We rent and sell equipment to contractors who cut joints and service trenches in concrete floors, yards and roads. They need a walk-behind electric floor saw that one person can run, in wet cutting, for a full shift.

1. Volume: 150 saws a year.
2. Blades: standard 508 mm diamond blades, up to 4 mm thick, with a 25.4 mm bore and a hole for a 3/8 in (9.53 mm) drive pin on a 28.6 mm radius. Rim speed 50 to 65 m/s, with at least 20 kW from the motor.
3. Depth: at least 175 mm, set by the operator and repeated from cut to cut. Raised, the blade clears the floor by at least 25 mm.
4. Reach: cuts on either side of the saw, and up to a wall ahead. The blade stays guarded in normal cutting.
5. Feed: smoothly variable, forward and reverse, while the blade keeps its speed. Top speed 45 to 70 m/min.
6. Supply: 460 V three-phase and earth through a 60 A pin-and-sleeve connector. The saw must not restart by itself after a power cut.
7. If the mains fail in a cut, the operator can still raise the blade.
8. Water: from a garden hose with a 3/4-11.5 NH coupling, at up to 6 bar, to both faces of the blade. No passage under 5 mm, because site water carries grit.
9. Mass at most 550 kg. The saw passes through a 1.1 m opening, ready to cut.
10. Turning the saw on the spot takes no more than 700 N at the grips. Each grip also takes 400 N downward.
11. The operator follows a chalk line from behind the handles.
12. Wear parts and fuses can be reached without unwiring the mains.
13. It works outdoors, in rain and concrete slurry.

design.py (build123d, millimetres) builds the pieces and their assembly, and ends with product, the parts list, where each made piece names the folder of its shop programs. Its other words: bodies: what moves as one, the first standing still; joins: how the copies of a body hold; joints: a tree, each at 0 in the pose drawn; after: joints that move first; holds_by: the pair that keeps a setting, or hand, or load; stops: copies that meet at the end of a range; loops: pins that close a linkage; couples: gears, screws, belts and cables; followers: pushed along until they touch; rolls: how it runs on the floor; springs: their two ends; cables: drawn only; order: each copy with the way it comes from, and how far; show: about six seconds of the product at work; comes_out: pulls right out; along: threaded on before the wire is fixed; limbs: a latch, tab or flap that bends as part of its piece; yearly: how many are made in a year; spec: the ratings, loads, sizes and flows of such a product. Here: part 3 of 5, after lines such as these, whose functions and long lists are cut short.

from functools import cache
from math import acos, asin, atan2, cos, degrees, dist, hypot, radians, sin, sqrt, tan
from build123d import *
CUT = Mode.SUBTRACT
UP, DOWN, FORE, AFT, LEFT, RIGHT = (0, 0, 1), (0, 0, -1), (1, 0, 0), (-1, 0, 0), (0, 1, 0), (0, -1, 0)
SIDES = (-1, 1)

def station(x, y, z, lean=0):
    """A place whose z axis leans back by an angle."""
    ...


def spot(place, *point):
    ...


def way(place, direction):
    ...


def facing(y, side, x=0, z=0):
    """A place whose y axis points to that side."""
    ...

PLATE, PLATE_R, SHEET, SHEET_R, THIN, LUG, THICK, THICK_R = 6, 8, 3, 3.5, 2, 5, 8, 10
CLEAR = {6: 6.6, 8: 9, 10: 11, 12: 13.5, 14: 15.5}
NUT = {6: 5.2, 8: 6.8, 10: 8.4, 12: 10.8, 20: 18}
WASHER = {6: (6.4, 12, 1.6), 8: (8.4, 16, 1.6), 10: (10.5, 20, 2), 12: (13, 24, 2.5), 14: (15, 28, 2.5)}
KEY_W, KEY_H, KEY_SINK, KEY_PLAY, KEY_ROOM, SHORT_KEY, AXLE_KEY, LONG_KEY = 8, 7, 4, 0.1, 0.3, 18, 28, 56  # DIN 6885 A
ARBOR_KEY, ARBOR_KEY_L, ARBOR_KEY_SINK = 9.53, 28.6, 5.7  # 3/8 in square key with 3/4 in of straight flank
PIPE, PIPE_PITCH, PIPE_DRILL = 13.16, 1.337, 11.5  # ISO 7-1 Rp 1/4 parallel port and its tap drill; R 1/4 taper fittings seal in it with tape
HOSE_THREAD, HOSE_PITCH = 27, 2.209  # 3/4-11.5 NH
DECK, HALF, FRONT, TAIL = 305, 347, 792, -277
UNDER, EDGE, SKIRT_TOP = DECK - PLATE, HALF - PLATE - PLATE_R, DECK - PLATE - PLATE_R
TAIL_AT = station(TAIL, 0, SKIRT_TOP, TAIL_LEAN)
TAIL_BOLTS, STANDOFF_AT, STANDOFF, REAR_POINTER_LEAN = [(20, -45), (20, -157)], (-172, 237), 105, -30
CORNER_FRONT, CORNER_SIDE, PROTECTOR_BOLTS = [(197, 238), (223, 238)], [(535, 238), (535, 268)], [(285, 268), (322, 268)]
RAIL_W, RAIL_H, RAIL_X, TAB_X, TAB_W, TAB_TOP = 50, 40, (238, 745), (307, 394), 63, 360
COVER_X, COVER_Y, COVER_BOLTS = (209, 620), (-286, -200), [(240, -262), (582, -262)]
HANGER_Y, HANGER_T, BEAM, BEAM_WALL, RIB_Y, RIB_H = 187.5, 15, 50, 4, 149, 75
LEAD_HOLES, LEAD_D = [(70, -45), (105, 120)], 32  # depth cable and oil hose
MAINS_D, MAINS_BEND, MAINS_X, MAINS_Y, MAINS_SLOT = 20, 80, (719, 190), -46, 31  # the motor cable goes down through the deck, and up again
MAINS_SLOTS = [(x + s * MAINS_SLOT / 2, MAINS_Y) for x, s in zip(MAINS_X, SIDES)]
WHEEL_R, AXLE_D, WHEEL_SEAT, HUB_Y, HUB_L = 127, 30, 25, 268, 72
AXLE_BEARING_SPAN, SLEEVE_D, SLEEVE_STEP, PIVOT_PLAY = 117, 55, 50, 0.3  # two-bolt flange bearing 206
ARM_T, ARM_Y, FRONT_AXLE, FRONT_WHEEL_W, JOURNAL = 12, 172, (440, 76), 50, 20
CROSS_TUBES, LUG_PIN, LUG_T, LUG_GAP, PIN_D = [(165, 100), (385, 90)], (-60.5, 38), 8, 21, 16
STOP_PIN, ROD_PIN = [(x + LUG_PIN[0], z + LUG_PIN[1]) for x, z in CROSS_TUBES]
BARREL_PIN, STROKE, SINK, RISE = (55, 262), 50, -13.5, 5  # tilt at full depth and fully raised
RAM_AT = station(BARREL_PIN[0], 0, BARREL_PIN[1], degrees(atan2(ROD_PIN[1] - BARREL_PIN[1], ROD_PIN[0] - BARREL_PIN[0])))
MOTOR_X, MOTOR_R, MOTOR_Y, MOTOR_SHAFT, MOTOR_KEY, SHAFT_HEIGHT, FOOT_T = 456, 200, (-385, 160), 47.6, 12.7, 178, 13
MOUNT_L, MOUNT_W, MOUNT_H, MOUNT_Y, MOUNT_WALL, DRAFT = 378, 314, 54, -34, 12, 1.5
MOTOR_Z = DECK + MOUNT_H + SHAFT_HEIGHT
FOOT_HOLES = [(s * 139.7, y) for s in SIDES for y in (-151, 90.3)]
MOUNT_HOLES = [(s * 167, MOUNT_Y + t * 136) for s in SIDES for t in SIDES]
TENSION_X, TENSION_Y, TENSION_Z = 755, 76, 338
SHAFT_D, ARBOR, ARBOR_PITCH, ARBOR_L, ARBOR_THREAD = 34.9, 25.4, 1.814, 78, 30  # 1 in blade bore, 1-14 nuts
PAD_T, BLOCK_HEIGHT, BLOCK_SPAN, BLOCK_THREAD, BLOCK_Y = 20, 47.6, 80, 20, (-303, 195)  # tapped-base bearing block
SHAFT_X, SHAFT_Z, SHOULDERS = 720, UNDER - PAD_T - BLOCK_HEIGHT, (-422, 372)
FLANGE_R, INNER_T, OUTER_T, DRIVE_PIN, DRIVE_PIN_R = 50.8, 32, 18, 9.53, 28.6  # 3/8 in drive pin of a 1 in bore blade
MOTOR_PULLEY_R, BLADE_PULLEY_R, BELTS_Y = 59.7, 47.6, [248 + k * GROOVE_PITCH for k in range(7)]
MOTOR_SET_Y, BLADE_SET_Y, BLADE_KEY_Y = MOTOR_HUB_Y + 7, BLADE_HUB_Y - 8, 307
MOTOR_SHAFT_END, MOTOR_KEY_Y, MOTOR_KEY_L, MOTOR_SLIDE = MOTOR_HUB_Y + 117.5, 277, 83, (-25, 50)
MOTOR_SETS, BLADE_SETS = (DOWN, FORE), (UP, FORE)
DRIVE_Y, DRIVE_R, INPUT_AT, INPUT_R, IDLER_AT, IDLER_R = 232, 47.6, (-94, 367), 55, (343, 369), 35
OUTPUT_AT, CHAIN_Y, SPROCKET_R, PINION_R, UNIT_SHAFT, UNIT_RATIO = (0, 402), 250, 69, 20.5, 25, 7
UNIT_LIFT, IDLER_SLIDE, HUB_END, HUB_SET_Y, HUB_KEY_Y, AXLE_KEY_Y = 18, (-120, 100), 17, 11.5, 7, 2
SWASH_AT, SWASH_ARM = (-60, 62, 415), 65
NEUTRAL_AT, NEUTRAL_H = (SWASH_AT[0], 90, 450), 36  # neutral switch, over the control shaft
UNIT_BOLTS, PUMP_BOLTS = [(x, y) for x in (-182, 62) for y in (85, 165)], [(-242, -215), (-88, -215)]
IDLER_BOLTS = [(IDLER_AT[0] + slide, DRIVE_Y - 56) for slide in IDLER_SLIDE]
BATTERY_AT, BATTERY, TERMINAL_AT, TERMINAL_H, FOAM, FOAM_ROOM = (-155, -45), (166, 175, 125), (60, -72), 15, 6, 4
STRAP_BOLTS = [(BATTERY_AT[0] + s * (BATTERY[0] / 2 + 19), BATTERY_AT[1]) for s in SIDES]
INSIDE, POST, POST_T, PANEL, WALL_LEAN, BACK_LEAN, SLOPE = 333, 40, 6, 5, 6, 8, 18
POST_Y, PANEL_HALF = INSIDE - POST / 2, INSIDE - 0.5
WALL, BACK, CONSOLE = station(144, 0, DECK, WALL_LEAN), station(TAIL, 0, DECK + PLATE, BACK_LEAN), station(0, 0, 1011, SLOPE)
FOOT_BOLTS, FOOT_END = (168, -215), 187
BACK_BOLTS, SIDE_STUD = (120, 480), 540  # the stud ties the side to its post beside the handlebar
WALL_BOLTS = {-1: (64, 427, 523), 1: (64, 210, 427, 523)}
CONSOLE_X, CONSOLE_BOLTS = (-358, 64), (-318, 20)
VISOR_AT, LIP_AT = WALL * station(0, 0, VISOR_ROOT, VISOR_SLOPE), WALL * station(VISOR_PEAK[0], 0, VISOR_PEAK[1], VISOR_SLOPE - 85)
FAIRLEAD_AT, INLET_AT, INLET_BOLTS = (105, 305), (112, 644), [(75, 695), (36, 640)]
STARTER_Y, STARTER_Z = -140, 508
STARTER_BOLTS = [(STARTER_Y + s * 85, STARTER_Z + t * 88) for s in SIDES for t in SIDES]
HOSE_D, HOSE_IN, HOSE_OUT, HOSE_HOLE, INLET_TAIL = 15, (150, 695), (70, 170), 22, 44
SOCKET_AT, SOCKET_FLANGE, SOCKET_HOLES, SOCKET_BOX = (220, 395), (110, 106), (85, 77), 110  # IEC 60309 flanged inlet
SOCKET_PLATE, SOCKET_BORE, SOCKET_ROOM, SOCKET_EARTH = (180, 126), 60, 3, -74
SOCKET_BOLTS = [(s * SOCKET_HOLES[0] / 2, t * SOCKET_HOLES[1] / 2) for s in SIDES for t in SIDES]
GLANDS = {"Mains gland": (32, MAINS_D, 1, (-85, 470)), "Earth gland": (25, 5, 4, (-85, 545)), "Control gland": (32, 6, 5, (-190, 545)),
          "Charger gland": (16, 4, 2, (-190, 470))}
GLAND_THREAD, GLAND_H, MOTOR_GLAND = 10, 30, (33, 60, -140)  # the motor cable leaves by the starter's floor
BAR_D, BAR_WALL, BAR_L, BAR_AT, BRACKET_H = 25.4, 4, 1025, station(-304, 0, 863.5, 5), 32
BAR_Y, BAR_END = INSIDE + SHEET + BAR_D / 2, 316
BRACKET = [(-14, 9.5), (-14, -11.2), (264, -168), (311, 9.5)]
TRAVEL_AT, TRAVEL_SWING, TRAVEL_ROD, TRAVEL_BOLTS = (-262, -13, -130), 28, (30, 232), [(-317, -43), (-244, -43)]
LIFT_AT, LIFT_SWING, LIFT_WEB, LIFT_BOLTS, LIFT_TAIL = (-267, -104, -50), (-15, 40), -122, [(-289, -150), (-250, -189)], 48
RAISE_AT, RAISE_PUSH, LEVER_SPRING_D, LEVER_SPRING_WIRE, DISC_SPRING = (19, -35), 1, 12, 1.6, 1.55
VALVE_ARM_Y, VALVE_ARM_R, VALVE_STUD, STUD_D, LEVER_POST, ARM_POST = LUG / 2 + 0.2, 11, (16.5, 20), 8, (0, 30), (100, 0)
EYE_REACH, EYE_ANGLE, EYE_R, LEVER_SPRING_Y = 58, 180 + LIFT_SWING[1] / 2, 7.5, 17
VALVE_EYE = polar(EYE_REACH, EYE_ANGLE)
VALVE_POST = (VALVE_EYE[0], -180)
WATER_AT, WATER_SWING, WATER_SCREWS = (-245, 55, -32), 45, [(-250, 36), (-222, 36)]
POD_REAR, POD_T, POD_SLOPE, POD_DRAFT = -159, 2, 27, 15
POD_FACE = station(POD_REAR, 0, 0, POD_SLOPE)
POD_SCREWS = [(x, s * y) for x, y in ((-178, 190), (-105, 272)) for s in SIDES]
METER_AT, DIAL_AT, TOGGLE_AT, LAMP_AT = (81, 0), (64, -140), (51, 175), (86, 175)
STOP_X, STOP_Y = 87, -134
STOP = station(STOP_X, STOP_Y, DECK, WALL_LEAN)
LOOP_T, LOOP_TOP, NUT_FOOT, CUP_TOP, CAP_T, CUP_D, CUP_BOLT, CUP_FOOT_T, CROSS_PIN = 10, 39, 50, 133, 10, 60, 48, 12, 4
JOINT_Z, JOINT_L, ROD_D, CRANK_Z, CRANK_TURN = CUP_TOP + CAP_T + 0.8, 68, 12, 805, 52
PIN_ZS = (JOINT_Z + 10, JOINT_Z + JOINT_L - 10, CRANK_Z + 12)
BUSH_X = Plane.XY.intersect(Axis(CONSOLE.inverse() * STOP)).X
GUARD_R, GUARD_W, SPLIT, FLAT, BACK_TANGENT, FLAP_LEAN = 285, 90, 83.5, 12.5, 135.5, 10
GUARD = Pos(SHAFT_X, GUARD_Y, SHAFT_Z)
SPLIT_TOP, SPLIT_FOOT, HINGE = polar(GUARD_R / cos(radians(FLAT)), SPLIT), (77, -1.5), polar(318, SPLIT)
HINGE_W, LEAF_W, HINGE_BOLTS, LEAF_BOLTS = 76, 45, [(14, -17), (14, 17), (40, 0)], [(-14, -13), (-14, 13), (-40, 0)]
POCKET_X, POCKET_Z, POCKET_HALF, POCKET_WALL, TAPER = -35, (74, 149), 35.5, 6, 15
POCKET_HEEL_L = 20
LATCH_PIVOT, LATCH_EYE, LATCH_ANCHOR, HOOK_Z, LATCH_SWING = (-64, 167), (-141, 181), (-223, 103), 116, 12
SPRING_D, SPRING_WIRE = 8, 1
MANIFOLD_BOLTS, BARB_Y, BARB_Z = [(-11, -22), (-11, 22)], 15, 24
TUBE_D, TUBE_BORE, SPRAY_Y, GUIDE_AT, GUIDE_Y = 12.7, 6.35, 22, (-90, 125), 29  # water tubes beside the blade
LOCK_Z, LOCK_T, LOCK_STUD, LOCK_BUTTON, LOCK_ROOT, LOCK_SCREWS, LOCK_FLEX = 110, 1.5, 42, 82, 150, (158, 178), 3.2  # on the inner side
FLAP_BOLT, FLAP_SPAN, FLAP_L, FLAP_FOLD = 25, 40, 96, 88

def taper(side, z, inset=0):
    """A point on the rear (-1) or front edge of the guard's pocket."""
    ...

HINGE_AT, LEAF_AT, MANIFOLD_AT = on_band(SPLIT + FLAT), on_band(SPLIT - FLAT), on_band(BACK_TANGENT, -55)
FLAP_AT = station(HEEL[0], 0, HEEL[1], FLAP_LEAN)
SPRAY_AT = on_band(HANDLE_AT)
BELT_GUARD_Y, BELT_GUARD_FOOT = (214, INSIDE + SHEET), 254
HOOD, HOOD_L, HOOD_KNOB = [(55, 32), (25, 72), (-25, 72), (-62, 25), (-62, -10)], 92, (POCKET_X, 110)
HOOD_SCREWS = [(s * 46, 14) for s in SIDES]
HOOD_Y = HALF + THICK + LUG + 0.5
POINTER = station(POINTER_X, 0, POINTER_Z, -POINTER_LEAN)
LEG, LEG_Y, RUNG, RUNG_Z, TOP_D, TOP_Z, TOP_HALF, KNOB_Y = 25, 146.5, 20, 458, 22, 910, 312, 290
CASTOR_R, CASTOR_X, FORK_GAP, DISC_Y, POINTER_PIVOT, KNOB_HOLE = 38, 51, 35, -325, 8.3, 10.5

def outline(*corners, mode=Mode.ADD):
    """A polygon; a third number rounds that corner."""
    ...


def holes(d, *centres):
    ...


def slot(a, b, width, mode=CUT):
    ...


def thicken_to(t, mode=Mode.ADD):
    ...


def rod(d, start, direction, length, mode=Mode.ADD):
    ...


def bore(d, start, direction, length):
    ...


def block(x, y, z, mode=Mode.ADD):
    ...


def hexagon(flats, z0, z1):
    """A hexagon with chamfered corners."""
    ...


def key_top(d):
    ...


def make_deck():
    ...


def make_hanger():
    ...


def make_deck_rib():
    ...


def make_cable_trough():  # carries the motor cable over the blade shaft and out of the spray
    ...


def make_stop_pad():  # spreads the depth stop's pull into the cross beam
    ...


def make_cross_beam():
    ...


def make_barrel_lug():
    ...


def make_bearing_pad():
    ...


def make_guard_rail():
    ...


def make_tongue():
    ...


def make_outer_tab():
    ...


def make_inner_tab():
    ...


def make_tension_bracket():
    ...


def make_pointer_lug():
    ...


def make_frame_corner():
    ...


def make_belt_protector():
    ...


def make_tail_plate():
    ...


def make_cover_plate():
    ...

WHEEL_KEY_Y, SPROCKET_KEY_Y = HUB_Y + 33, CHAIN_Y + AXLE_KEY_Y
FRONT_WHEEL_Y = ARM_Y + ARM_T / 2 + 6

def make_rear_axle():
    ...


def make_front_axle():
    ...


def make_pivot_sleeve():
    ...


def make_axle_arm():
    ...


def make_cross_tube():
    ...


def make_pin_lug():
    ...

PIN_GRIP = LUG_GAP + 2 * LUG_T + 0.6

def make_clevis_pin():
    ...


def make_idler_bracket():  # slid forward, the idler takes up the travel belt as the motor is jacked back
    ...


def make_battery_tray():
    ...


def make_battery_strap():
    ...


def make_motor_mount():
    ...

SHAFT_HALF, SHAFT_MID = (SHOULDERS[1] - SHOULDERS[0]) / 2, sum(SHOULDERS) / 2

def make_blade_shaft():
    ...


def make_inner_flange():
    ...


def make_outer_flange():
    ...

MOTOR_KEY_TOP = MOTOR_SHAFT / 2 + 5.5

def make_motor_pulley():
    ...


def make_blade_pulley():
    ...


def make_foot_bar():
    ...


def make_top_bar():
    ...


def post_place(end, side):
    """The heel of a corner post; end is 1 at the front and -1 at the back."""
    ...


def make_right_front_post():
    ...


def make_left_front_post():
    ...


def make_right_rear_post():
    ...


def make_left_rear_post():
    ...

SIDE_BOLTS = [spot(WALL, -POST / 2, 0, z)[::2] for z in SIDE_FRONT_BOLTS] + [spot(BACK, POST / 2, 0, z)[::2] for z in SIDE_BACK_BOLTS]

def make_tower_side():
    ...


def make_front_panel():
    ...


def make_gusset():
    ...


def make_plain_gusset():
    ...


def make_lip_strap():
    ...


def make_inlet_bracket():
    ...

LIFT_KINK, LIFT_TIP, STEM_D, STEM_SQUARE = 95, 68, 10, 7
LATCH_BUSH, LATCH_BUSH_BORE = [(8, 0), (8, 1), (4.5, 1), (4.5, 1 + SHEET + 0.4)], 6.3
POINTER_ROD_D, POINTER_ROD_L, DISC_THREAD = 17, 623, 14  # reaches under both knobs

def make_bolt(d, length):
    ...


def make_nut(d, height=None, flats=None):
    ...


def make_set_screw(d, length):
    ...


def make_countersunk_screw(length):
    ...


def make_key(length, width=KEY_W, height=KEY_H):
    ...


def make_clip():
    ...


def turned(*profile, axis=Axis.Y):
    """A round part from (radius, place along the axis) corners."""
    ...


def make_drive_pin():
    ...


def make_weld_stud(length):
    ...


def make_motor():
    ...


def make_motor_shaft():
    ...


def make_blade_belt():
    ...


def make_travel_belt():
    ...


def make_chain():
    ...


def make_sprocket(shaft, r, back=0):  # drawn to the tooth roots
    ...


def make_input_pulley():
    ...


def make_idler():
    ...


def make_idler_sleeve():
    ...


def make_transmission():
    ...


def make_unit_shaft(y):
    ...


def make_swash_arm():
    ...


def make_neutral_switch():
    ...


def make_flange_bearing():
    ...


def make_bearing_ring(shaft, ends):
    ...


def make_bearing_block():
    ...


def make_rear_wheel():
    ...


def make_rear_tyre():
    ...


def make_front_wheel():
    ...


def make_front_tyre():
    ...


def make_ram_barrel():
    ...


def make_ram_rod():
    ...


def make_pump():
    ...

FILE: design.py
def make_battery():
    with BuildPart() as p:
        Box(*BATTERY, align=(Align.CENTER, Align.CENTER, Align.MIN))
        fillet(p.edges(), 3)
        x, y = TERMINAL_AT
        block((-BATTERY[0], BATTERY[0]), (-BATTERY[1], y + 16), (BATTERY[2] - TERMINAL_H, BATTERY[2]), CUT)
        for s in SIDES:
            rod(14, (s * x, y, BATTERY[2]), DOWN, TERMINAL_H)
    return p.part


def make_battery_pad():
    with BuildPart() as p:
        block((-70, 70), (-15, 15), (-FOAM, 0))
    return p.part


def make_battery_fuse():
    with BuildPart() as p:
        block((-45, 14), (-14, 14), (0, 26))
        bore(14, (0, 0, 0), UP, TERMINAL_H - 2)
    return p.part


def make_starter():
    w, h = 221, 280
    with BuildPart() as p:
        for x, dw, dh in ((0, 0, 36), (66, 0, 0), (158, 16, 14)):
            with BuildSketch(Plane.YZ.offset(x)):
                with Locations((0, -dh / 2 * (x == 0))):
                    Rectangle(w - dw, h - dh)
        loft(ruled=True)
        for z in (-90, 95):
            block((36, 116), (-w / 2 - 16, -w / 2 + 10), (z - 16, z + 16))
        rod(26, (158, -22, -32), FORE, 22)
        for d, _, _, (y, z) in GLANDS.values():
            bore(d, (0, y - STARTER_Y, z - STARTER_Z), FORE, GLAND_THREAD + 2)
        bore(32, MOTOR_GLAND, UP, GLAND_THREAD + 2)
        for y, z in STARTER_BOLTS:
            bore(6, (0, y - STARTER_Y, z - STARTER_Z), FORE, 14)
    return p.part

def make_socket():
    w, h = SOCKET_FLANGE
    with BuildPart() as p:
        block((-8, 0), (-w / 2, w / 2), (-h / 2, h / 2))
        rod(80, (0, 0, 0), AFT, 82)
        rod(58, (0, 0, 0), FORE, 40)
        bore(70, (-82, 0, 0), FORE, 67)
        for y, z in SOCKET_BOLTS:
            bore(CLEAR[6], (0, y, z), AFT, 8)
    return p.part


def make_socket_box():  # shuts the inlet's terminals off from the hoses in the tower
    (w, h), boss = SOCKET_FLANGE, 19
    with BuildPart() as p:
        with BuildSketch(Plane.YZ):
            RectangleRounded(w, h, 6)
        extrude(amount=SOCKET_BOX)
        with BuildSketch(Plane.YZ):
            Rectangle(w - 8, h - 8)
            with Locations(*SOCKET_BOLTS):
                Rectangle(boss, boss, mode=CUT)
        extrude(amount=SOCKET_BOX - GLAND_THREAD, mode=CUT)
        bore(32, (SOCKET_BOX, 0, 0), AFT, GLAND_THREAD)
        for y, z in SOCKET_BOLTS:
            bore(6, (0, y, z), FORE, 16)
    return p.part


def make_grip():
    r = 0.97 * BAR_D / 2
    with BuildPart() as p:
        add(turned((0, -4), (19, -4, 2), (20, 5), (17, 9), (17, 104), (26, 113), (26, 118), (r, 118), (r, 0), (0, 0), axis=Axis.Z))
        with Locations(*[Rot(0, 0, 45 * k) * Pos(17, 0, 21 + 18 * n) for k in range(8) for n in range(5)]):
            Box(3, 8, 13, mode=CUT)
    return p.part


def make_tube_plug(d, wall):
    return turned((0, -12), (1.03 * (d / 2 - wall), -12), (1.03 * (d / 2 - wall), 0), (d / 2, 0), (d / 2, 1.5, 1), (0, 1.5), axis=Axis.Z)


def make_grommet(hole, t, bore):
    r = hole / 2
    return turned((bore / 2, -t - 2), (r, -t - 2), (r + 1.2, -t), (r, -t), (r, 0), (r + 3, 0), (r + 3, 2, 1), (bore / 2, 2), axis=Axis.Z)


def make_oval_grommet():
    with BuildPart() as p:
        for grow, z, height in ((1.2, -PLATE - 2, 2), (0, -PLATE, PLATE), (3, 0, 2)):
            with BuildSketch(Plane.XY.offset(z)):
                SlotCenterToCenter(MAINS_SLOT, LEAD_D + 2 * grow)
                SlotCenterToCenter(MAINS_SLOT, MAINS_D + 4, mode=CUT)
            extrude(amount=height)
    return p.part


def make_tommy_screw():
    with BuildPart() as p:
        rod(12, (0, 0, 0), UP, 42)
        rod(12.5, (-50, 0, 42), FORE, 100)
    return p.part


@cache
def make_star_knob(d, stud):
    with BuildPart() as p:
        with BuildSketch(Plane.XY.offset(12)):
            Circle(2.3 * d)
            with PolarLocations(2.9 * d, 4):
                Circle(1.4 * d, mode=CUT)
        extrude(amount=11)
        rod(1.9 * d, (0, 0, 0), UP, 12)
        rod(d, (0, 0, 0), DOWN, stud)
    return p.part


def make_t_grip():
    with BuildPart() as p:
        add(turned((0, -53), (17.5, -53, 12), (17.5, 53, 12), (0, 53)))
        rod(17, (0, 0, -19), UP, 10)
        bore(10, (0, 0, -19), UP, 27)
    return p.part


def make_lever_cap():
    with BuildPart() as p:
        block((-14.5, 14.5), (-4.5, 4.5), (-46, 2))
        fillet(p.edges().filter_by(Axis.Z), 2)
        block((-12.1, 12.1), (0.1 - LUG / 2, LUG / 2 - 0.1), (-46, 0), CUT)
    return p.part


NEEDLE_BOSS, NEEDLE_SEAT = LIFT_AT[1] - VALVE_ARM_Y - LUG - 0.2 - LIFT_WEB + SHEET, -25


def make_needle_valve():  # turned in its bracket until the needle seats with the valve arm parallel to the panel
    with BuildPart() as p:
        block((-16, 16), (-55, 0), (-16, 16))
        rod(16, (0, 0, 0), LEFT, NEEDLE_BOSS)
        rod(14, (0, -20, 0), DOWN, 40)
        rod(14, (0, -55, 0), RIGHT, 20)
        bore(STEM_D, (0, NEEDLE_SEAT, 0), LEFT, NEEDLE_BOSS - NEEDLE_SEAT)
    return p.part


STEM_SEAT, STEM_END = LIFT_WEB - SHEET + NEEDLE_SEAT - LIFT_AT[1], VALVE_ARM_Y + LUG + 10


def make_valve_stem():
    half = STEM_SQUARE / 2
    with BuildPart() as p:
        rod(STEM_D, (0, STEM_SEAT, 0), LEFT, VALVE_ARM_Y - STEM_SEAT)
        block((-half, half), (VALVE_ARM_Y, VALVE_ARM_Y + LUG - 0.3), (-half, half))
        rod(6, (0, 0, 0), LEFT, STEM_END)
    return p.part


SWITCH_TIP = LIFT_AT[1] - LUG / 2 - LIFT_WEB + RAISE_PUSH


def make_raise_switch():
    return turned((0, -28), (6, -28), (6, 10), (4.05, 10), (4.05, -6), (0, -6), axis=Axis.Z)


def make_switch_plunger():
    with BuildPart() as p:
        with BuildSketch(Plane.XZ):
            with BuildLine():
                Polyline((0, SWITCH_TIP), (0, -4), (4, -4), (4, SWITCH_TIP - 2))
                RadiusArc((4, SWITCH_TIP - 2), (0, SWITCH_TIP), -5)
            make_face()
        revolve(axis=Axis.Z)
    return p.part

def make_ball_valve():
    x, y, z = WATER_AT
    with BuildPart() as p:
        rod(30, (x - 32, y - 24, z), FORE, 64)
        rod(12, (x - 58, y - 24, z), FORE, 116)
        block((x - 14, x + 32), (y - 30, y - 12), (z, -PANEL))
        rod(18, (x, y - 24, z), LEFT, 20)
        bore(10.1, (x, y, z), RIGHT, 18.2)
        for u, v in WATER_SCREWS:
            bore(6, (u, v, -PANEL), DOWN, 14)
    return p.part


def make_water_lever():
    with BuildPart() as p:
        with BuildSketch(Plane.XZ):
            outline((-9, -10, 6), (9, -10, 6), (9, 82, 3), (-9, 82, 3))
        thicken_to(LUG)
        rod(10, (0, 0, 0), RIGHT, 18)
    return p.part

def make_pull_handle():
    with BuildPart() as p:
        with BuildSketch(Plane.YZ):
            outline((-38, 44), (-10, 44), (-7, 30), (7, 30), (10, 44), (38, 44), (38, 51), (0, 59, 150), (-38, 51))
        thicken_to(12)
        add(hexagon(20, 0, 16))
        rod(16, (0, 0, 16), UP, 30)
        rod(9, (0, 0, 46), UP, 14)  # head of the handle's screw
        rod(12, (0, 0, 0), DOWN, 60)
    return p.part


def panel_unit(d, depth, *head):
    """A button, lamp or switch: its head above the panel, its threaded barrel below."""
    return turned((0, -depth), (d / 2, -depth), (d / 2, 0), *head, (0, head[-1][1]), axis=Axis.Z)


def make_stop_button():
    return panel_unit(22, 45, (15, 0), (15, 20), (20, 22), (20, 28, 3), (10, 29))


def make_start_button():
    return panel_unit(22, 45, (15, 0), (15, 12), (12, 12), (12, 10))


def make_toggle():  # its boot shows over the pod
    return panel_unit(12, 28, (9, 0), (9, 5), (4.5, 7), (4, 22, 2))


def make_lamp():
    return panel_unit(12, 28, (8, 0), (8, 3, 2))


def make_ammeter():
    with BuildPart() as p:
        block((-36, 36), (-36, 36), (0, 4))
        block((-8, 30), (-30, 30), (3, 4), CUT)
        rod(48, (0, 0, 0), DOWN, 30)
    return p.part


def make_depth_indicator():
    with BuildPart() as p:
        add(panel_unit(12, 30, (9, 0), (9, 3), (7, 3), (7, 14)))
        with BuildSketch(Plane.XY.offset(3)):
            outline((0, -7), (0, 7), (28, 0))
        extrude(amount=1.5)
        with BuildSketch(Plane.XY.offset(12)):
            Circle(22)
            with PolarLocations(30, 5):
                Circle(12, mode=CUT)
        extrude(amount=12)
    return p.part


def make_wrench():
    with BuildPart() as p:
        with BuildSketch(Plane.XZ):
            outline((-13, 0), (-13, -190, 10), (13, -190, 10), (13, 0), (17, 0), (17, 40), (-17, 40), (-17, 0))
        thicken_to(7)
        with BuildSketch(Plane.XZ):
            with Locations((0, 60)):
                Circle(36)
            slot((0, 66), (-14, 115), 38.3)
        thicken_to(15)
    return p.part


def make_fairlead():
    with BuildPart() as p:
        with BuildSketch(Plane.XZ):
            outline((-50, 0), (15, 0), (15, 5), (-12, 5), (-18, 30, 10), (-44, 34, 10))
        thicken_to(26)
        bore(12, (-60, 0, 16), FORE, 50)
        bore(CLEAR[6], (0, 0, 0), UP, 5)
    return p.part


def make_water_inlet():
    return turned((4.5, -INLET_TAIL), (6, -INLET_TAIL), (6, -20), (HOSE_THREAD / 2, -20), (HOSE_THREAD / 2, 0), (17, 0), (17, 14), (21, 14), (21, 44, 3),
                  (13, 44), (13, 28), (4.5, 28), axis=Axis.Z)


def make_hose_adapter():
    with BuildPart() as p:
        add(hexagon(27, 1, 8))
        rod(PIPE, (0, 0, -9), UP, 10)
        rod(HOSE_THREAD, (0, 0, 8), UP, 12)
        bore(8, (0, 0, -9), UP, 29)
    return p.part


def make_hose_coupling():
    return turned((HOSE_THREAD / 2, -10), (17, -10), (17, 4), (10, 8), (10, 22), (6.5, 22), (6.5, 44), (4, 44), (4, 0), (HOSE_THREAD / 2, 0), axis=Axis.Z)


def make_barb():
    with BuildPart() as p:
        add(hexagon(14.3, 1, 7))
        rod(PIPE, (0, 0, -9), UP, 10)
        rod(8, (0, 0, 7), UP, 22)
        bore(6, (0, 0, -9), UP, 38)
    return p.part


def make_water_tube(side):
    start, tip = [spot(MANIFOLD_AT, 20 + along, side * BARB_Y, BARB_Z) for along in (8, 32)]
    guide, below, end = [(GUIDE_AT[0], side * (GUIDE_Y - y), GUIDE_AT[1] + z) for y, z in ((0, 10), (0, -5), (5, -28))]
    rim, forward, inward = spot(SPRAY_AT, 0, side * SPRAY_Y, 0), way(MANIFOLD_AT, FORE), way(SPRAY_AT, (0.4, 0, -1))
    with BuildPart() as p:
        with BuildLine() as path:
            Line(start, tip)
            Spline(tip, rim, tangents=(forward, inward))
            Spline(rim, guide, tangents=(inward, DOWN))
            Line(guide, below)
            TangentArc(below, end, tangent=DOWN)  # aimed at the blade
        with BuildSketch(Plane(start, z_dir=forward)):
            Circle(TUBE_D / 2)
            holes(TUBE_BORE, (0, 0))
        sweep(path=path.wire())
    return p.part


def make_pipe_plug():
    with BuildPart() as p:
        rod(PIPE, (0, 0, -8), UP, 11)
        add(hexagon(6.35, -3, 4), mode=CUT)
    return p.part


def make_universal_joint():
    with BuildPart() as p:
        add(turned((0, 20), (6.02, 20), (6.02, 0), (12.5, 0), (12.5, 26), (8, 34), (12.5, 42), (12.5, JOINT_L), (6.02, JOINT_L), (6.02, JOINT_L - 20),
                   (0, JOINT_L - 20), axis=Axis.Z))
        for z in PIN_ZS[:2]:
            bore(CROSS_PIN, (0, 13, z - JOINT_Z), RIGHT, 26)
    return p.part


def make_crank():
    with BuildPart() as p:
        with BuildSketch():
            outline((0, -9), (100, -7), (100, 7), (0, 9))
        extrude(amount=18)
        rod(24, (0, 0, 0), UP, 24)
        rod(26, (0, 0, -10), UP, 10)
        rod(18, (100, 0, 0), UP, 20)
        with Locations((100, 0, 20)):
            add(turned((0, 0), (9, 0), (12, 34), (12, 68, 2), (0, 68), axis=Axis.Z))
        bore(ROD_D + 0.04, (0, 0, -10), UP, 34)
        bore(CROSS_PIN, (0, 13, PIN_ZS[2] - CRANK_Z), RIGHT, 26)
    return p.part


def make_rod_bush():
    own = (CONSOLE * Pos(BUSH_X, STOP_Y, 0)).inverse() * STOP
    with BuildPart() as p:
        add(turned((0, -12), (10, -12), (10, 0), (14, 0), (14, 3, 1), (0, 3), axis=Axis.Z))
        bore(ROD_D + 0.4, spot(own, 0, 0, 0), way(own, UP), CRANK_Z)
    return p.part


def make_castor():
    y = FORK_GAP / 2 - 0.2
    return turned((7.1, -y), (14, -y), (14, -12), (24, -12), (26, -16), (CASTOR_R, -16, 6), (CASTOR_R, 16, 6), (26, 16), (24, 12), (14, 12), (14, y), (7.1, y))


# Places that repeat

def seat(place, point, out):
    """Where a screw bears on the work; z points out of it."""
    return place * Plane(point, z_dir=out).location


HERE = Location()
MOTOR, ARBOR_AT = Pos(MOTOR_X, 0, MOTOR_Z), Pos(SHAFT_X, 0, SHAFT_Z)
ARBORS = [facing(y, s, SHAFT_X, SHAFT_Z) for y, s in zip(SHOULDERS, SIDES)]
HUBS = [facing(s * HUB_Y, s, 0, WHEEL_R) for s in SIDES]
AXLE_BEARINGS = [facing(s * (HANGER_Y + HANGER_T / 2), s, 0, WHEEL_R) for s in SIDES]
FRONT_HUBS = [facing(s * FRONT_WHEEL_Y, s, *FRONT_AXLE) for s in SIDES]
BLOCKS = [facing(y, -s, SHAFT_X, SHAFT_Z) for y, s in zip(BLOCK_Y, SIDES)]
SPROCKET, PINION, INPUT = Pos(0, CHAIN_Y, WHEEL_R), Pos(OUTPUT_AT[0], CHAIN_Y, OUTPUT_AT[1]), Pos(INPUT_AT[0], DRIVE_Y, INPUT_AT[1])
IDLER = Pos(IDLER_AT[0], DRIVE_Y, IDLER_AT[1])
IDLER_FOOT, BATTERY_FOOT = Pos(IDLER_AT[0], 0, DECK), Pos(*BATTERY_AT, DECK + THIN)
FUSE = BATTERY_FOOT * Pos(*TERMINAL_AT, BATTERY[2] - TERMINAL_H + 2)
PINS = [facing(y + LUG_GAP / 2 + LUG_T, -1, x, z) for (x, z), y in ((BARREL_PIN, 0), (ROD_PIN, 0), (STOP_PIN, STOP_Y))]
LUG_YS = [s * (LUG_GAP + LUG_T) / 2 for s in SIDES]
GUARD_FACES = [GUARD * Pos(0, s * GUARD_W / 2, 0) for s in SIDES]
HOOD_AT = ARBOR_AT * Pos(0, HOOD_Y, 0)
POCKETS = [(GUARD_FACES[0], -1), (GUARD_FACES[1], 1), (HOOD_AT, -1), (HOOD_AT * Pos(0, PLATE, 0), 1)]
POCKET_HEEL = station(taper(-1, POCKET_Z[0], POCKET_WALL)[0], 0, POCKET_Z[0], -TAPER) * Pos(-PLATE / 2, 0, POCKET_HEEL_L / 2)
POCKET_PLATES = [at * Pos(0, s * (PLATE + SHEET / 2), 0) for at, s in POCKETS]
TRAVEL, LIFT, WATER = CONSOLE * Pos(*TRAVEL_AT), CONSOLE * Pos(*LIFT_AT), CONSOLE * station(*WATER_AT, -WATER_SWING)
NEEDLE = CONSOLE * Pos(LIFT_AT[0], LIFT_WEB - SHEET, LIFT_AT[2])
BRACKET_Y, GUSSET_Y = INSIDE + SHEET + BRACKET_H, PANEL_HALF - SHEET / 2
WOUND = STOP * Rot(0, 0, CRANK_TURN)
CRANK = WOUND * Pos(0, 0, CRANK_Z)
CROSS_PINS = [seat(WOUND, (0, -12, z), LEFT) for z in PIN_ZS]
RAISE = seat(CONSOLE, (LIFT_AT[0] + RAISE_AT[0], LIFT_WEB, LIFT_AT[2] + RAISE_AT[1]), LEFT)
CASTOR = POINTER * Pos(CASTOR_X, 0, TOP_Z)
REAR_POINTER = station(STANDOFF_AT[0], -HALF - STANDOFF - PLATE / 2, STANDOFF_AT[1], REAR_POINTER_LEAN)
SPRING_Y, ANCHOR_Y = 1 + SHEET + SPRING_D / 2, 1.5 + SHEET + SPRING_D
LATCH_SPRINGS = [[spot(face, x, s * SPRING_Y, z) for x, z in (LATCH_EYE, LATCH_ANCHOR)] for face, s in zip(GUARD_FACES, SIDES)]
LEVER_SPRING = [spot(LIFT, x, LEVER_SPRING_Y, z) for x, z in (LEVER_POST, ARM_POST)]
VALVE_SPRING = [spot(LIFT, x, -VALVE_ARM_Y - LUG / 2, z) for x, z in (VALVE_EYE, VALVE_POST)]
STARTER, SOCKET = WALL * Pos(SHEET, STARTER_Y, STARTER_Z), BACK * Pos(POST_T + PLATE, *SOCKET_AT)
ENTRIES = {name: seat(WALL, (SHEET, *at), AFT) for name, (*_, at) in GLANDS.items()}
MAINS_GLANDS = [ENTRIES["Mains gland"], seat(STARTER, MOTOR_GLAND, DOWN), seat(SOCKET, (SOCKET_BOX, 0, 0), FORE)]
# the middles of the hose tails on inlet, valve and coupling
HOSE_TAILS = [seat(WALL, (INLET_AT[0], GUSSET_Y - SHEET / 2 - INLET_TAIL + 12, INLET_AT[1]), RIGHT),
              *[seat(CONSOLE, (WATER_AT[0] + s * 46, WATER_AT[1] - 24, WATER_AT[2]), (s, 0, 0)) for s in SIDES], GUARD * MANIFOLD_AT * Pos(0, 0, 92)]
COMB_LEAN = degrees(atan2(BRACKET[3][0] - BRACKET[2][0], BRACKET[3][1] - BRACKET[2][1]))
METER, *POD_UNITS = [CONSOLE * POD_FACE * Pos(*at, 0) for at in (METER_AT, DIAL_AT, TOGGLE_AT, LAMP_AT)]
T_SCREWS = [Plane(spot(BAR_AT, 0, s * (BAR_Y + BAR_D / 2), 0), UP, (0, s, 0)).location for s in SIDES]
CLEATS = [(CONSOLE_BOLTS[0], -POST_Y, 0), (CONSOLE_BOLTS[1], POST_Y, 0)]


def between(a, b):
    return Plane(a, z_dir=Vector(b) - Vector(a)).location


def on_deck(points, lift=0):
    return [seat(HERE, (x, y, DECK + lift), UP) for x, y in points]


# Bolted joints, a washer under each head: thread, length, grip to the locknut (0: into a tapped hole or a plain nut), seats.
# Bolts in tapped holes, set screws and wheel nuts go in with thread lock.
BOLTED = {
    "bearing blocks": (14, 45, 0, on_deck([(SHAFT_X + s * BLOCK_SPAN / 2, y) for y in BLOCK_Y for s in SIDES])),
    "axle bearings": (14, 30, 0, [seat(at, (s * AXLE_BEARING_SPAN / 2, 13, 0), LEFT) for at in AXLE_BEARINGS for s in SIDES]),
    "front wheels": (12, 25, 0, [seat(at, (0, FRONT_WHEEL_W + 1, 0), LEFT) for at in FRONT_HUBS]),
    "standoff": (12, 25, 0, [seat(HERE, (STANDOFF_AT[0], s * (HALF - PLATE), STANDOFF_AT[1]), (0, -s, 0)) for s in SIDES]),
    "mount": (12, 35, 0, [seat(HERE, (MOTOR_X + x, y, UNDER), DOWN) for x, y in MOUNT_HOLES]),
    "motor": (12, 35, 0, on_deck([(MOTOR_X + x, y) for x, y in FOOT_HOLES], MOUNT_H + FOOT_T)),
    # this bolt stands fast in its bracket; a second nut, run against the mount, jacks the motor back and tensions the belts
    "tension": (12, 140, PLATE, [seat(HERE, (TENSION_X, TENSION_Y, TENSION_Z), FORE)]),
    "tower feet": (12, 35, 2 * PLATE, on_deck([(x, s * POST_Y) for x in FOOT_BOLTS for s in SIDES], PLATE)),
    "cup": (12, 40, CUP_FOOT_T + PLATE, on_deck([(STOP_X, STOP_Y - CUP_BOLT)], CUP_FOOT_T)),
    "stop pad": (12, 50, 2 * CUP_FOOT_T + PLATE, on_deck([(STOP_X, STOP_Y + CUP_BOLT)], CUP_FOOT_T)),
    "tail": (12, 35, PLATE + SHEET, [seat(TAIL_AT, (x, s * HALF, z), (0, s, 0)) for x, z in TAIL_BOLTS for s in SIDES]),
    "protector": (10, 30, 0, [seat(HERE, (FRONT + THIN, y, z), FORE) for y, z in PROTECTOR_BOLTS]),
    "idler": (10, 60, 24 + PLATE, [seat(IDLER, (0, 10, 0), LEFT)]),
    "castor": (10, 60, FORK_GAP + 2 * SHEET, [seat(CASTOR, (0, -FORK_GAP / 2 - SHEET, 0), RIGHT)]),
    "hinge pin": (10, 100, HINGE_W, [seat(GUARD, (HINGE[0], -HINGE_W / 2, HINGE[1]), RIGHT)]),
    "travel pivot": (10, 30, DISC_SPRING + PLATE + 2 * SHEET, [seat(TRAVEL, (0, PLATE / 2 + DISC_SPRING, 0), LEFT)]),
    # the transmission stands on nuts, which jack it up to tension the chain
    "transmission": (8, 60, 0, [seat(HERE, (x, y, UNDER), DOWN) for x, y in UNIT_BOLTS]),
    "pump": (8, 25, 8 + PLATE, on_deck(PUMP_BOLTS, 8)),
    "battery": (8, 25, 2 * THIN + PLATE, on_deck(STRAP_BOLTS, 2 * THIN)),
    "deck plates": (8, 25, 2 * PLATE, on_deck(IDLER_BOLTS + COVER_BOLTS, PLATE)),
    "sides": (8, 20, SHEET + POST_T, [seat(HERE, (x, s * (INSIDE + SHEET), z), (0, s, 0)) for s in SIDES for x, z in SIDE_BOLTS[2 * (s > 0):]]),
    "belt guard": (8, 25, 0, [seat(HERE, (x, BELT_GUARD_Y[1] + THIN, z), LEFT) for x, z in SIDE_BOLTS[:2]]),
    "front panel": (8, 20, SHEET + POST_T, [seat(WALL, (SHEET, s * POST_Y, z), FORE) for s in SIDES for z in WALL_BOLTS[s]]),
    "rear cover": (6, 16, 0, [seat(BACK, (-SHEET, s * POST_Y, z), AFT) for s in SIDES for z in BACK_BOLTS]),
    "control panel": (8, 16, 0, [seat(CONSOLE, (x, -y, 0), UP) for x, y, _ in CLEATS]),
    "hinge leaf": (8, 16, 0, [seat(GUARD * LEAF_AT, (x, y, -SHEET), DOWN) for x, y in LEAF_BOLTS]),
    "disc": (8, 16, 0, [seat(POINTER, (0, DISC_Y - 4, TOP_Z), RIGHT)]),
    "rope": (8, 16, 0, [seat(POINTER, (0, LEG_Y + LEG / 2 + THICK, RUNG_Z), LEFT)]),
    "travel bracket": (8, 20, PANEL + SHEET, [seat(CONSOLE, (x, y, 0), UP) for x, y in TRAVEL_BOLTS]),
    "valve bracket": (8, 20, PANEL + SHEET, [seat(CONSOLE, (x, y, 0), UP) for x, y in LIFT_BOLTS]),
    "hinge bracket": (8, 20, 2 * SHEET, [seat(GUARD * HINGE_AT, (x, y, SHEET), UP) for x, y in HINGE_BOLTS]),
    "pointer pivots": (8, 45, LEG + 1.6 + LUG, [seat(POINTER, (0, s * (LEG_Y + LEG / 2), 0), (0, s, 0)) for s in SIDES]),

    "manifold": (6, 16, 0, [seat(GUARD * MANIFOLD_AT, (x, y, -SHEET), DOWN) for x, y in MANIFOLD_BOLTS]),
    "starter": (6, 16, 0, [seat(WALL, (0, y, z), AFT) for y, z in STARTER_BOLTS]),
    "socket": (6, 25, 0, [seat(SOCKET, (-PLATE - 8, y, z), AFT) for y, z in SOCKET_BOLTS]),

    "inlet": (6, 20, 2 * SHEET, [seat(WALL, (x, PANEL_HALF, z), LEFT) for x, z in INLET_BOLTS]),
    "fairlead": (6, 20, 5 + SHEET, [seat(VISOR_AT, (*FAIRLEAD_AT, 5), UP)]),
    "flap": (6, 20, 3 * SHEET, [seat(GUARD * FLAP_AT, (-2 * SHEET, s * FLAP_SPAN / 2, FLAP_BOLT), AFT) for s in SIDES]),
    "latches": (6, 20, LATCH_BUSH[-1][1] + SHEET,
                [seat(face, (LATCH_PIVOT[0], s * LATCH_BUSH[-1][1], LATCH_PIVOT[1]), (0, s, 0)) for face, s in zip(GUARD_FACES, SIDES)]),
}
HARDWARE = [(joint, name, at * offset) for joint, (d, length, grip, seats) in BOLTED.items() for at in seats for name, offset in (
    (f"Washer M{d}", HERE), (f"Bolt M{d}x{length}", Pos(0, 0, WASHER[d][2])), (f"Locknut M{d}", Pos(0, 0, -grip) * Rot(180, 0, 0)))[:3 if grip else 2]]
ANCHORS = [(seat(face, (LATCH_ANCHOR[0], 0, LATCH_ANCHOR[1]), (0, s, 0)), ANCHOR_Y) for face, s in zip(GUARD_FACES, SIDES)] + [
    (seat(LIFT, (VALVE_POST[0], LIFT_WEB - LIFT_AT[1], VALVE_POST[1]), LEFT), LIFT_AT[1] - LIFT_WEB + VALVE_ARM_Y + 1),
    *[(seat(LIFT, (x, y, z), LEFT), LEVER_SPRING_Y + LEVER_SPRING_D / 2 + 1 - y) for (x, z), y in ((ARM_POST, VALVE_ARM_Y + LUG), (LEVER_POST, LUG / 2))]]
HOOD_SEATS = [seat(HOOD_AT, (x, PLATE + SHEET, z), LEFT) for x, z in HOOD_SCREWS]
POST_NUTS = [seat(HERE, (x, INSIDE - POST_T, z), RIGHT) for x, z in SIDE_BOLTS[:2]]
JACK = seat(HERE, (MOTOR_X + MOUNT_L / 2, TENSION_Y, TENSION_Z), FORE)
LOCK_SEATS = [seat(GUARD_FACES[1], (x, 0, LOCK_Z), LEFT) for x in LOCK_SCREWS]
POD_SEATS = [seat(CONSOLE, (x, y, 0), UP) for x, y in POD_SCREWS]
BIG_SETS = ([seat(MOTOR * Pos(0, MOTOR_SET_Y, 0), Vector(out) * (MOTOR_SHAFT / 2 + 12), out) for out in MOTOR_SETS]
            + [seat(ARBOR_AT * Pos(0, BLADE_SET_Y, 0), Vector(out) * (r + 12), out) for out, r in zip(BLADE_SETS, (key_top(SHAFT_D), SHAFT_D / 2))])
AXLE_RING, BLOCK_RING = (2, 39), (-17.5, 25.4)
SMALL_SETS = ([seat(at, (0, AXLE_RING[1] - 5, -AXLE_D / 2 - 6), DOWN) for at in AXLE_BEARINGS]
              + [seat(at, (0, BLOCK_RING[1] - 5, -SHAFT_D / 2 - 6), DOWN) for at in BLOCKS]
              + [seat(at, (d / 2 + 6, HUB_SET_Y, 0), FORE) for at, d in ((SPROCKET, AXLE_D), (PINION, UNIT_SHAFT), (INPUT, UNIT_SHAFT))])
FRONT_SCREWS, SIDE_SCREWS = [seat(HERE, (FRONT, y, z), FORE) for y, z in CORNER_FRONT], [seat(HERE, (x, HALF + THICK, z), LEFT) for x, z in CORNER_SIDE]
CORNER_NUTS = [seat(HERE, (FRONT - PLATE - THICK, y, z), AFT) for y, z in PROTECTOR_BOLTS]
# Weld studs, masked from paint, and the thickness that each clamps
EARTHS = [seat(HERE, (10, -200, DECK), UP), seat(WALL, (0, -20, 470), AFT), seat(SOCKET, (0, SOCKET_EARTH, 0), FORE) * Rot(0, 0, 180),
          seat(CONSOLE, (40, 100, -PANEL), DOWN)]
SIDE_STUDS = [seat(BACK, (POST / 2, s * INSIDE, SIDE_STUD), (0, -s, 0)) for s in SIDES]
STUDS = [(f"earth {n}", at, 0) for n, at in enumerate(EARTHS, 1)] + [("side studs", at, POST_T) for at in SIDE_STUDS]
KNOB_NUTS = ([seat(POINTER, (-TOP_D / 2, s * KNOB_Y, TOP_Z), AFT) for s in SIDES]
             + [seat(at, (HOOD_KNOB[0], s * (PLATE + SHEET), HOOD_KNOB[1]), (0, s, 0)) for at, s in POCKETS[:1:-1]])
KNOB_STUD, KNOB_TIPS = 25, (POINTER_ROD_D / 2 - TOP_D / 2, POINTER_ROD_D / 2 - TOP_D / 2, -2 * PLATE - SHEET - 0.5)
BARBS = [seat(GUARD * MANIFOLD_AT, (20, s * BARB_Y, BARB_Z), FORE) for s in SIDES]
FLIP = Rot(180, 0, 0)
HARDWARE += ([(joint, name, at * Pos(0, 0, grip + lift)) for joint, at, grip in STUDS for name, lift in (("Washer M8", 0), ("Locknut M8", WASHER[8][2]))]
             + [("corner", "Locknut M8", at * Pos(0, 0, -THICK - PLATE) * FLIP) for at in SIDE_SCREWS]
             + [("guard lock", "Locknut M6", at * Pos(0, 0, -SHEET - LOCK_T) * FLIP) for at in LOCK_SEATS]
             + [("pod", "Locknut M6", at * Pos(0, 0, -PANEL - POD_T) * FLIP) for at in POD_SEATS]
             + [(joint, "Locknut M6", at * Pos(0, 0, -grip) * FLIP)
                for (joint, grip), (at, _) in zip([("latch posts", SHEET)] * 2 + [("valve post", SHEET), ("arm post", LUG), ("lever post", LUG)], ANCHORS)]
             + [("chain jacks", "Nut M8", at) for lift in (0, UNIT_LIFT - NUT[8]) for at in on_deck(UNIT_BOLTS, lift)]
             + [("transmission feet", "Locknut M8", at) for at in on_deck(UNIT_BOLTS, UNIT_LIFT + 8)]
             + [("belt jack", "Nut M12", JACK * Pos(0, 0, WASHER[12][2] + NUT[12]) * FLIP), ("belt jack", "Washer M12", JACK * Pos(0, 0, WASHER[12][2]) * FLIP)]
             + [("valve arm", "Locknut M6", seat(LIFT, (0, VALVE_ARM_Y + LUG, 0), LEFT)),
                ("rear pointer", "Washer M12", seat(REAR_POINTER, (0, -PLATE / 2, 0), RIGHT)),
                ("rear pointer", "Locknut M12", seat(REAR_POINTER, (0, -PLATE / 2 - WASHER[12][2], 0), RIGHT))])


def hardware(name):
    return [at for _, kind, at in HARDWARE if kind == name]


def bolts(d, length):
    return [at * make_bolt(d, length) for at in hardware(f"Bolt M{d}x{length}")]


def copies(piece, places):
    return [at * piece for at in places]


def both_sides(piece, y, place=HERE):
    return [place * Pos(0, s * y, 0) * piece for s in SIDES]


def key_at(place, d, y, sink=KEY_SINK):
    return place * Pos(0, y, d / 2 - sink)


if __name__ == "__main__":
    assembly = Compound(children=[
        make_deck(),  # Deck-1
        *both_sides(make_hanger(), HANGER_Y, Pos(0, 0, WHEEL_R)),  # Hanger
        Pos(0, 0, UNDER - BEAM / 2) * make_cross_beam(),  # Cross beam-1
        *both_sides(make_deck_rib(), RIB_Y),  # Deck rib
        Pos(0, STOP_Y + CUP_BOLT, UNDER) * make_stop_pad(),  # Stop pad-1
        *copies(make_weld_stud(20), [at for _, at, _ in STUDS]),  # Weld stud
        Pos(0, MAINS_Y, UNDER) * make_cable_trough(),  # Cable trough-1
        *both_sides(make_barrel_lug(), LUG_YS[1]),  # Barrel lug
        *copies(make_bearing_pad(), [Pos(SHAFT_X, y, UNDER) for y in BLOCK_Y]),  # Bearing pad
        Pos(sum(RAIL_X) / 2, -HALF - RAIL_W / 2, SKIRT_TOP - RAIL_H / 2) * Rot(0, 0, 90) * make_guard_rail(),  # Guard rail-1
        *copies(make_tongue(), [ARBOR_AT * Pos(0, y, 0) for y in (-HALF - RAIL_W - LUG / 2, HALF + THICK + LUG / 2)]),  # Tongue
        *copies(make_outer_tab(), [Pos(x, -HALF - RAIL_W - LUG / 2, 0) for x in TAB_X]),  # Outer tab
        Pos(TAB_X[0], -HALF - 7, 0) * make_inner_tab(),  # Inner tab-1
        Pos(TENSION_X, TENSION_Y, DECK) * make_tension_bracket(),  # Tension bracket-1
        *both_sides(make_pointer_lug(), LEG_Y - LEG / 2 - 1.6 - LUG / 2),  # Pointer lug
        make_frame_corner(),  # Frame corner-1
        make_belt_protector(),  # Belt protector-1
        TAIL_AT * make_tail_plate(),  # Tail plate-1
        Pos(0, 0, DECK) * make_cover_plate(),  # Cover plate-1
        *copies(make_countersunk_screw(14), FRONT_SCREWS),  # Corner screw
        *copies(make_countersunk_screw(25), SIDE_SCREWS),  # Long corner screw
        *copies(make_nut(10, 8, 17), CORNER_NUTS),  # Corner weld nut
        *copies(make_grommet(LEAD_D, PLATE, 24), on_deck(LEAD_HOLES)),  # Deck grommet
        *copies(make_oval_grommet(), [Pos(x, y, DECK) for x, y in MAINS_SLOTS]),  # Oval grommet
        *both_sides(make_axle_arm(), ARM_Y),  # Axle arm
        *copies(make_cross_tube(), [Pos(x, 0, z) for x, z in CROSS_TUBES]),  # Cross tube
        *copies(make_pin_lug(), [Pos(x, y + v, z) for (x, z), y in zip(CROSS_TUBES, (STOP_Y, 0)) for v in LUG_YS]),  # Pin lug
        Pos(FRONT_AXLE[0], 0, FRONT_AXLE[1]) * make_front_axle(),  # Front axle-1
        *copies(make_front_wheel(), FRONT_HUBS),  # Front wheel
        *copies(make_front_tyre(), FRONT_HUBS),  # Front tyre
        *copies(make_pivot_sleeve(), [at * Rot(0, 0, 180) for at in AXLE_BEARINGS]),  # Pivot sleeve
        *copies(make_flange_bearing(), AXLE_BEARINGS),  # Axle bearing
        *copies(make_bearing_ring(AXLE_D, AXLE_RING), AXLE_BEARINGS),  # Axle bearing ring
        Pos(0, 0, WHEEL_R) * make_rear_axle(),  # Rear axle-1
        *copies(make_rear_wheel(), HUBS),  # Rear wheel
        *copies(make_rear_tyre(), HUBS),  # Rear tyre
        *copies(make_nut(20), [seat(at, (0, HUB_L, 0), LEFT) for at in HUBS]),  # Wheel nut
        RAM_AT * make_ram_barrel(),  # Lift cylinder-1
        RAM_AT * make_ram_rod(),  # Cylinder rod-1
        *copies(make_clevis_pin(), PINS),  # Clevis pin
        *copies(make_clip(), [at * Pos(0, PIN_GRIP + 0.05, 0) * Rot(-90, 0, 0) * Rot(0, 0, -90) for at in PINS]),  # Pin clip
        make_pump(),  # Lift pump-1
        Pos(*BATTERY_AT, DECK) * make_battery_tray(),  # Battery tray-1
        BATTERY_FOOT * make_battery(),  # Battery-1
        BATTERY_FOOT * make_battery_strap(),  # Battery strap-1
        BATTERY_FOOT * Pos(0, 0, BATTERY[2] + FOAM_ROOM) * make_battery_pad(),  # Battery pad-1
        FUSE * make_battery_fuse(),  # Battery fuse-1
        make_transmission(),  # Transmission-1
        Pos(INPUT_AT[0], 0, INPUT_AT[1]) * make_unit_shaft(DRIVE_Y),  # Input shaft-1
        Pos(OUTPUT_AT[0], 0, OUTPUT_AT[1]) * make_unit_shaft(CHAIN_Y),  # Output shaft-1
        Pos(*SWASH_AT) * make_swash_arm(),  # Swash arm-1
        Pos(*NEUTRAL_AT) * make_neutral_switch(),  # Neutral switch-1
        INPUT * make_input_pulley(),  # Input pulley-1
        PINION * make_sprocket(UNIT_SHAFT, PINION_R),  # Small sprocket-1
        SPROCKET * make_sprocket(AXLE_D, SPROCKET_R, 13),  # Axle sprocket-1
        Pos(0, CHAIN_Y, 0) * make_chain(),  # Chain-1
        IDLER_FOOT * make_idler_bracket(),  # Idler bracket-1
        IDLER * make_idler(),  # Idler-1
        IDLER * make_idler_sleeve(),  # Idler sleeve-1
        Pos(0, DRIVE_Y, 0) * make_travel_belt(),  # Travel belt-1
        Pos(MOTOR_X, 0, DECK) * make_motor_mount(),  # Motor mount-1
        MOTOR * make_motor(),  # Motor-1
        MOTOR * make_motor_shaft(),  # Motor shaft-1
        MOTOR * Pos(0, MOTOR_KEY_Y, MOTOR_KEY_TOP - MOTOR_KEY) * make_key(MOTOR_KEY_L, MOTOR_KEY, MOTOR_KEY),  # Motor key-1
        MOTOR * make_motor_pulley(),  # Motor pulley-1
        *copies(make_blade_belt(), [Pos(0, y, 0) for y in BELTS_Y]),  # Blade belt
        ARBOR_AT * Pos(0, SHAFT_MID, 0) * make_blade_shaft(),  # Blade shaft-1
        ARBOR_AT * make_blade_pulley(),  # Blade pulley-1
        *copies(make_bearing_block(), BLOCKS),  # Bearing block
        *copies(make_bearing_ring(SHAFT_D, BLOCK_RING), BLOCKS),  # Block ring
        *copies(make_inner_flange(), ARBORS),  # Inner flange
        *copies(make_outer_flange(), [at * Pos(0, INNER_T, 0) for at in ARBORS]),  # Outer flange

        *copies(make_drive_pin(), [at * Pos(0, INNER_T + OUTER_T, -DRIVE_PIN_R) * Rot(0, 0, 180) for at in ARBORS]),  # Drive pin
        seat(ARBORS[0], (0, INNER_T + OUTER_T, 0), LEFT) * make_nut(ARBOR, 22, 38.1),  # Left hand nut-1
        seat(ARBORS[1], (0, INNER_T + OUTER_T, 0), LEFT) * make_nut(ARBOR, 22, 38.1),  # Right hand nut-1
        *copies(make_key(ARBOR_KEY_L, ARBOR_KEY, ARBOR_KEY), [key_at(at, ARBOR, INNER_T / 2, ARBOR_KEY_SINK) for at in ARBORS]),  # Arbor key
        *copies(make_key(SHORT_KEY), [key_at(at, UNIT_SHAFT, HUB_KEY_Y) for at in (PINION, INPUT)]),  # Short key

        key_at(SPROCKET, AXLE_D, AXLE_KEY_Y) * make_key(AXLE_KEY),  # Sprocket key-1
        *copies(make_key(LONG_KEY), [key_at(at, WHEEL_SEAT, WHEEL_KEY_Y - HUB_Y) for at in HUBS] + [key_at(ARBOR_AT, SHAFT_D, BLADE_KEY_Y)]),  # Long key
        *copies(make_set_screw(8, 12), BIG_SETS),  # Pulley set screw
        *copies(make_set_screw(6, 6), SMALL_SETS),  # Set screw
        *both_sides(make_foot_bar(), POST_Y, Pos(0, 0, DECK)),  # Foot bar
        *both_sides(make_top_bar(), POST_Y, CONSOLE * Pos(0, 0, -PANEL)),  # Top bar
        post_place(1, -1) * make_right_front_post(),  # Right front post-1
        post_place(1, 1) * make_left_front_post(),  # Left front post-1
        post_place(-1, -1) * make_right_rear_post(),  # Right rear post-1
        post_place(-1, 1) * make_left_rear_post(),  # Left rear post-1
        *copies(make_nut(8, 6.5, 14), POST_NUTS),  # Post weld nut
        *both_sides(make_tower_side(), INSIDE + SHEET / 2),  # Tower side
        WALL * make_front_panel(),  # Front panel-1
        WALL * Pos(0, -GUSSET_Y, 0) * make_plain_gusset(),  # Plain gusset-1
        WALL * Pos(0, GUSSET_Y, 0) * make_gusset(),  # Gusset-1
        *copies(make_grommet(HOSE_HOLE, SHEET, 16), [seat(WALL, (SHEET, *at), FORE) for at in (HOSE_IN, HOSE_OUT)]),  # Hose grommet
        LIP_AT * make_lip_strap(),  # Lip strap-1
        WALL * Pos(0, GUSSET_Y - SHEET, 0) * make_inlet_bracket(),  # Inlet bracket-1
        seat(WALL, (INLET_AT[0], GUSSET_Y - SHEET / 2, INLET_AT[1]), LEFT) * make_water_inlet(),  # Water inlet-1
        seat(WALL, (INLET_AT[0], GUSSET_Y - 1.5 * SHEET, INLET_AT[1]), RIGHT) * make_nut(HOSE_THREAD, 13, 38),  # Inlet nut-1
        VISOR_AT * Pos(*FAIRLEAD_AT, 0) * make_fairlead(),  # Fairlead-1
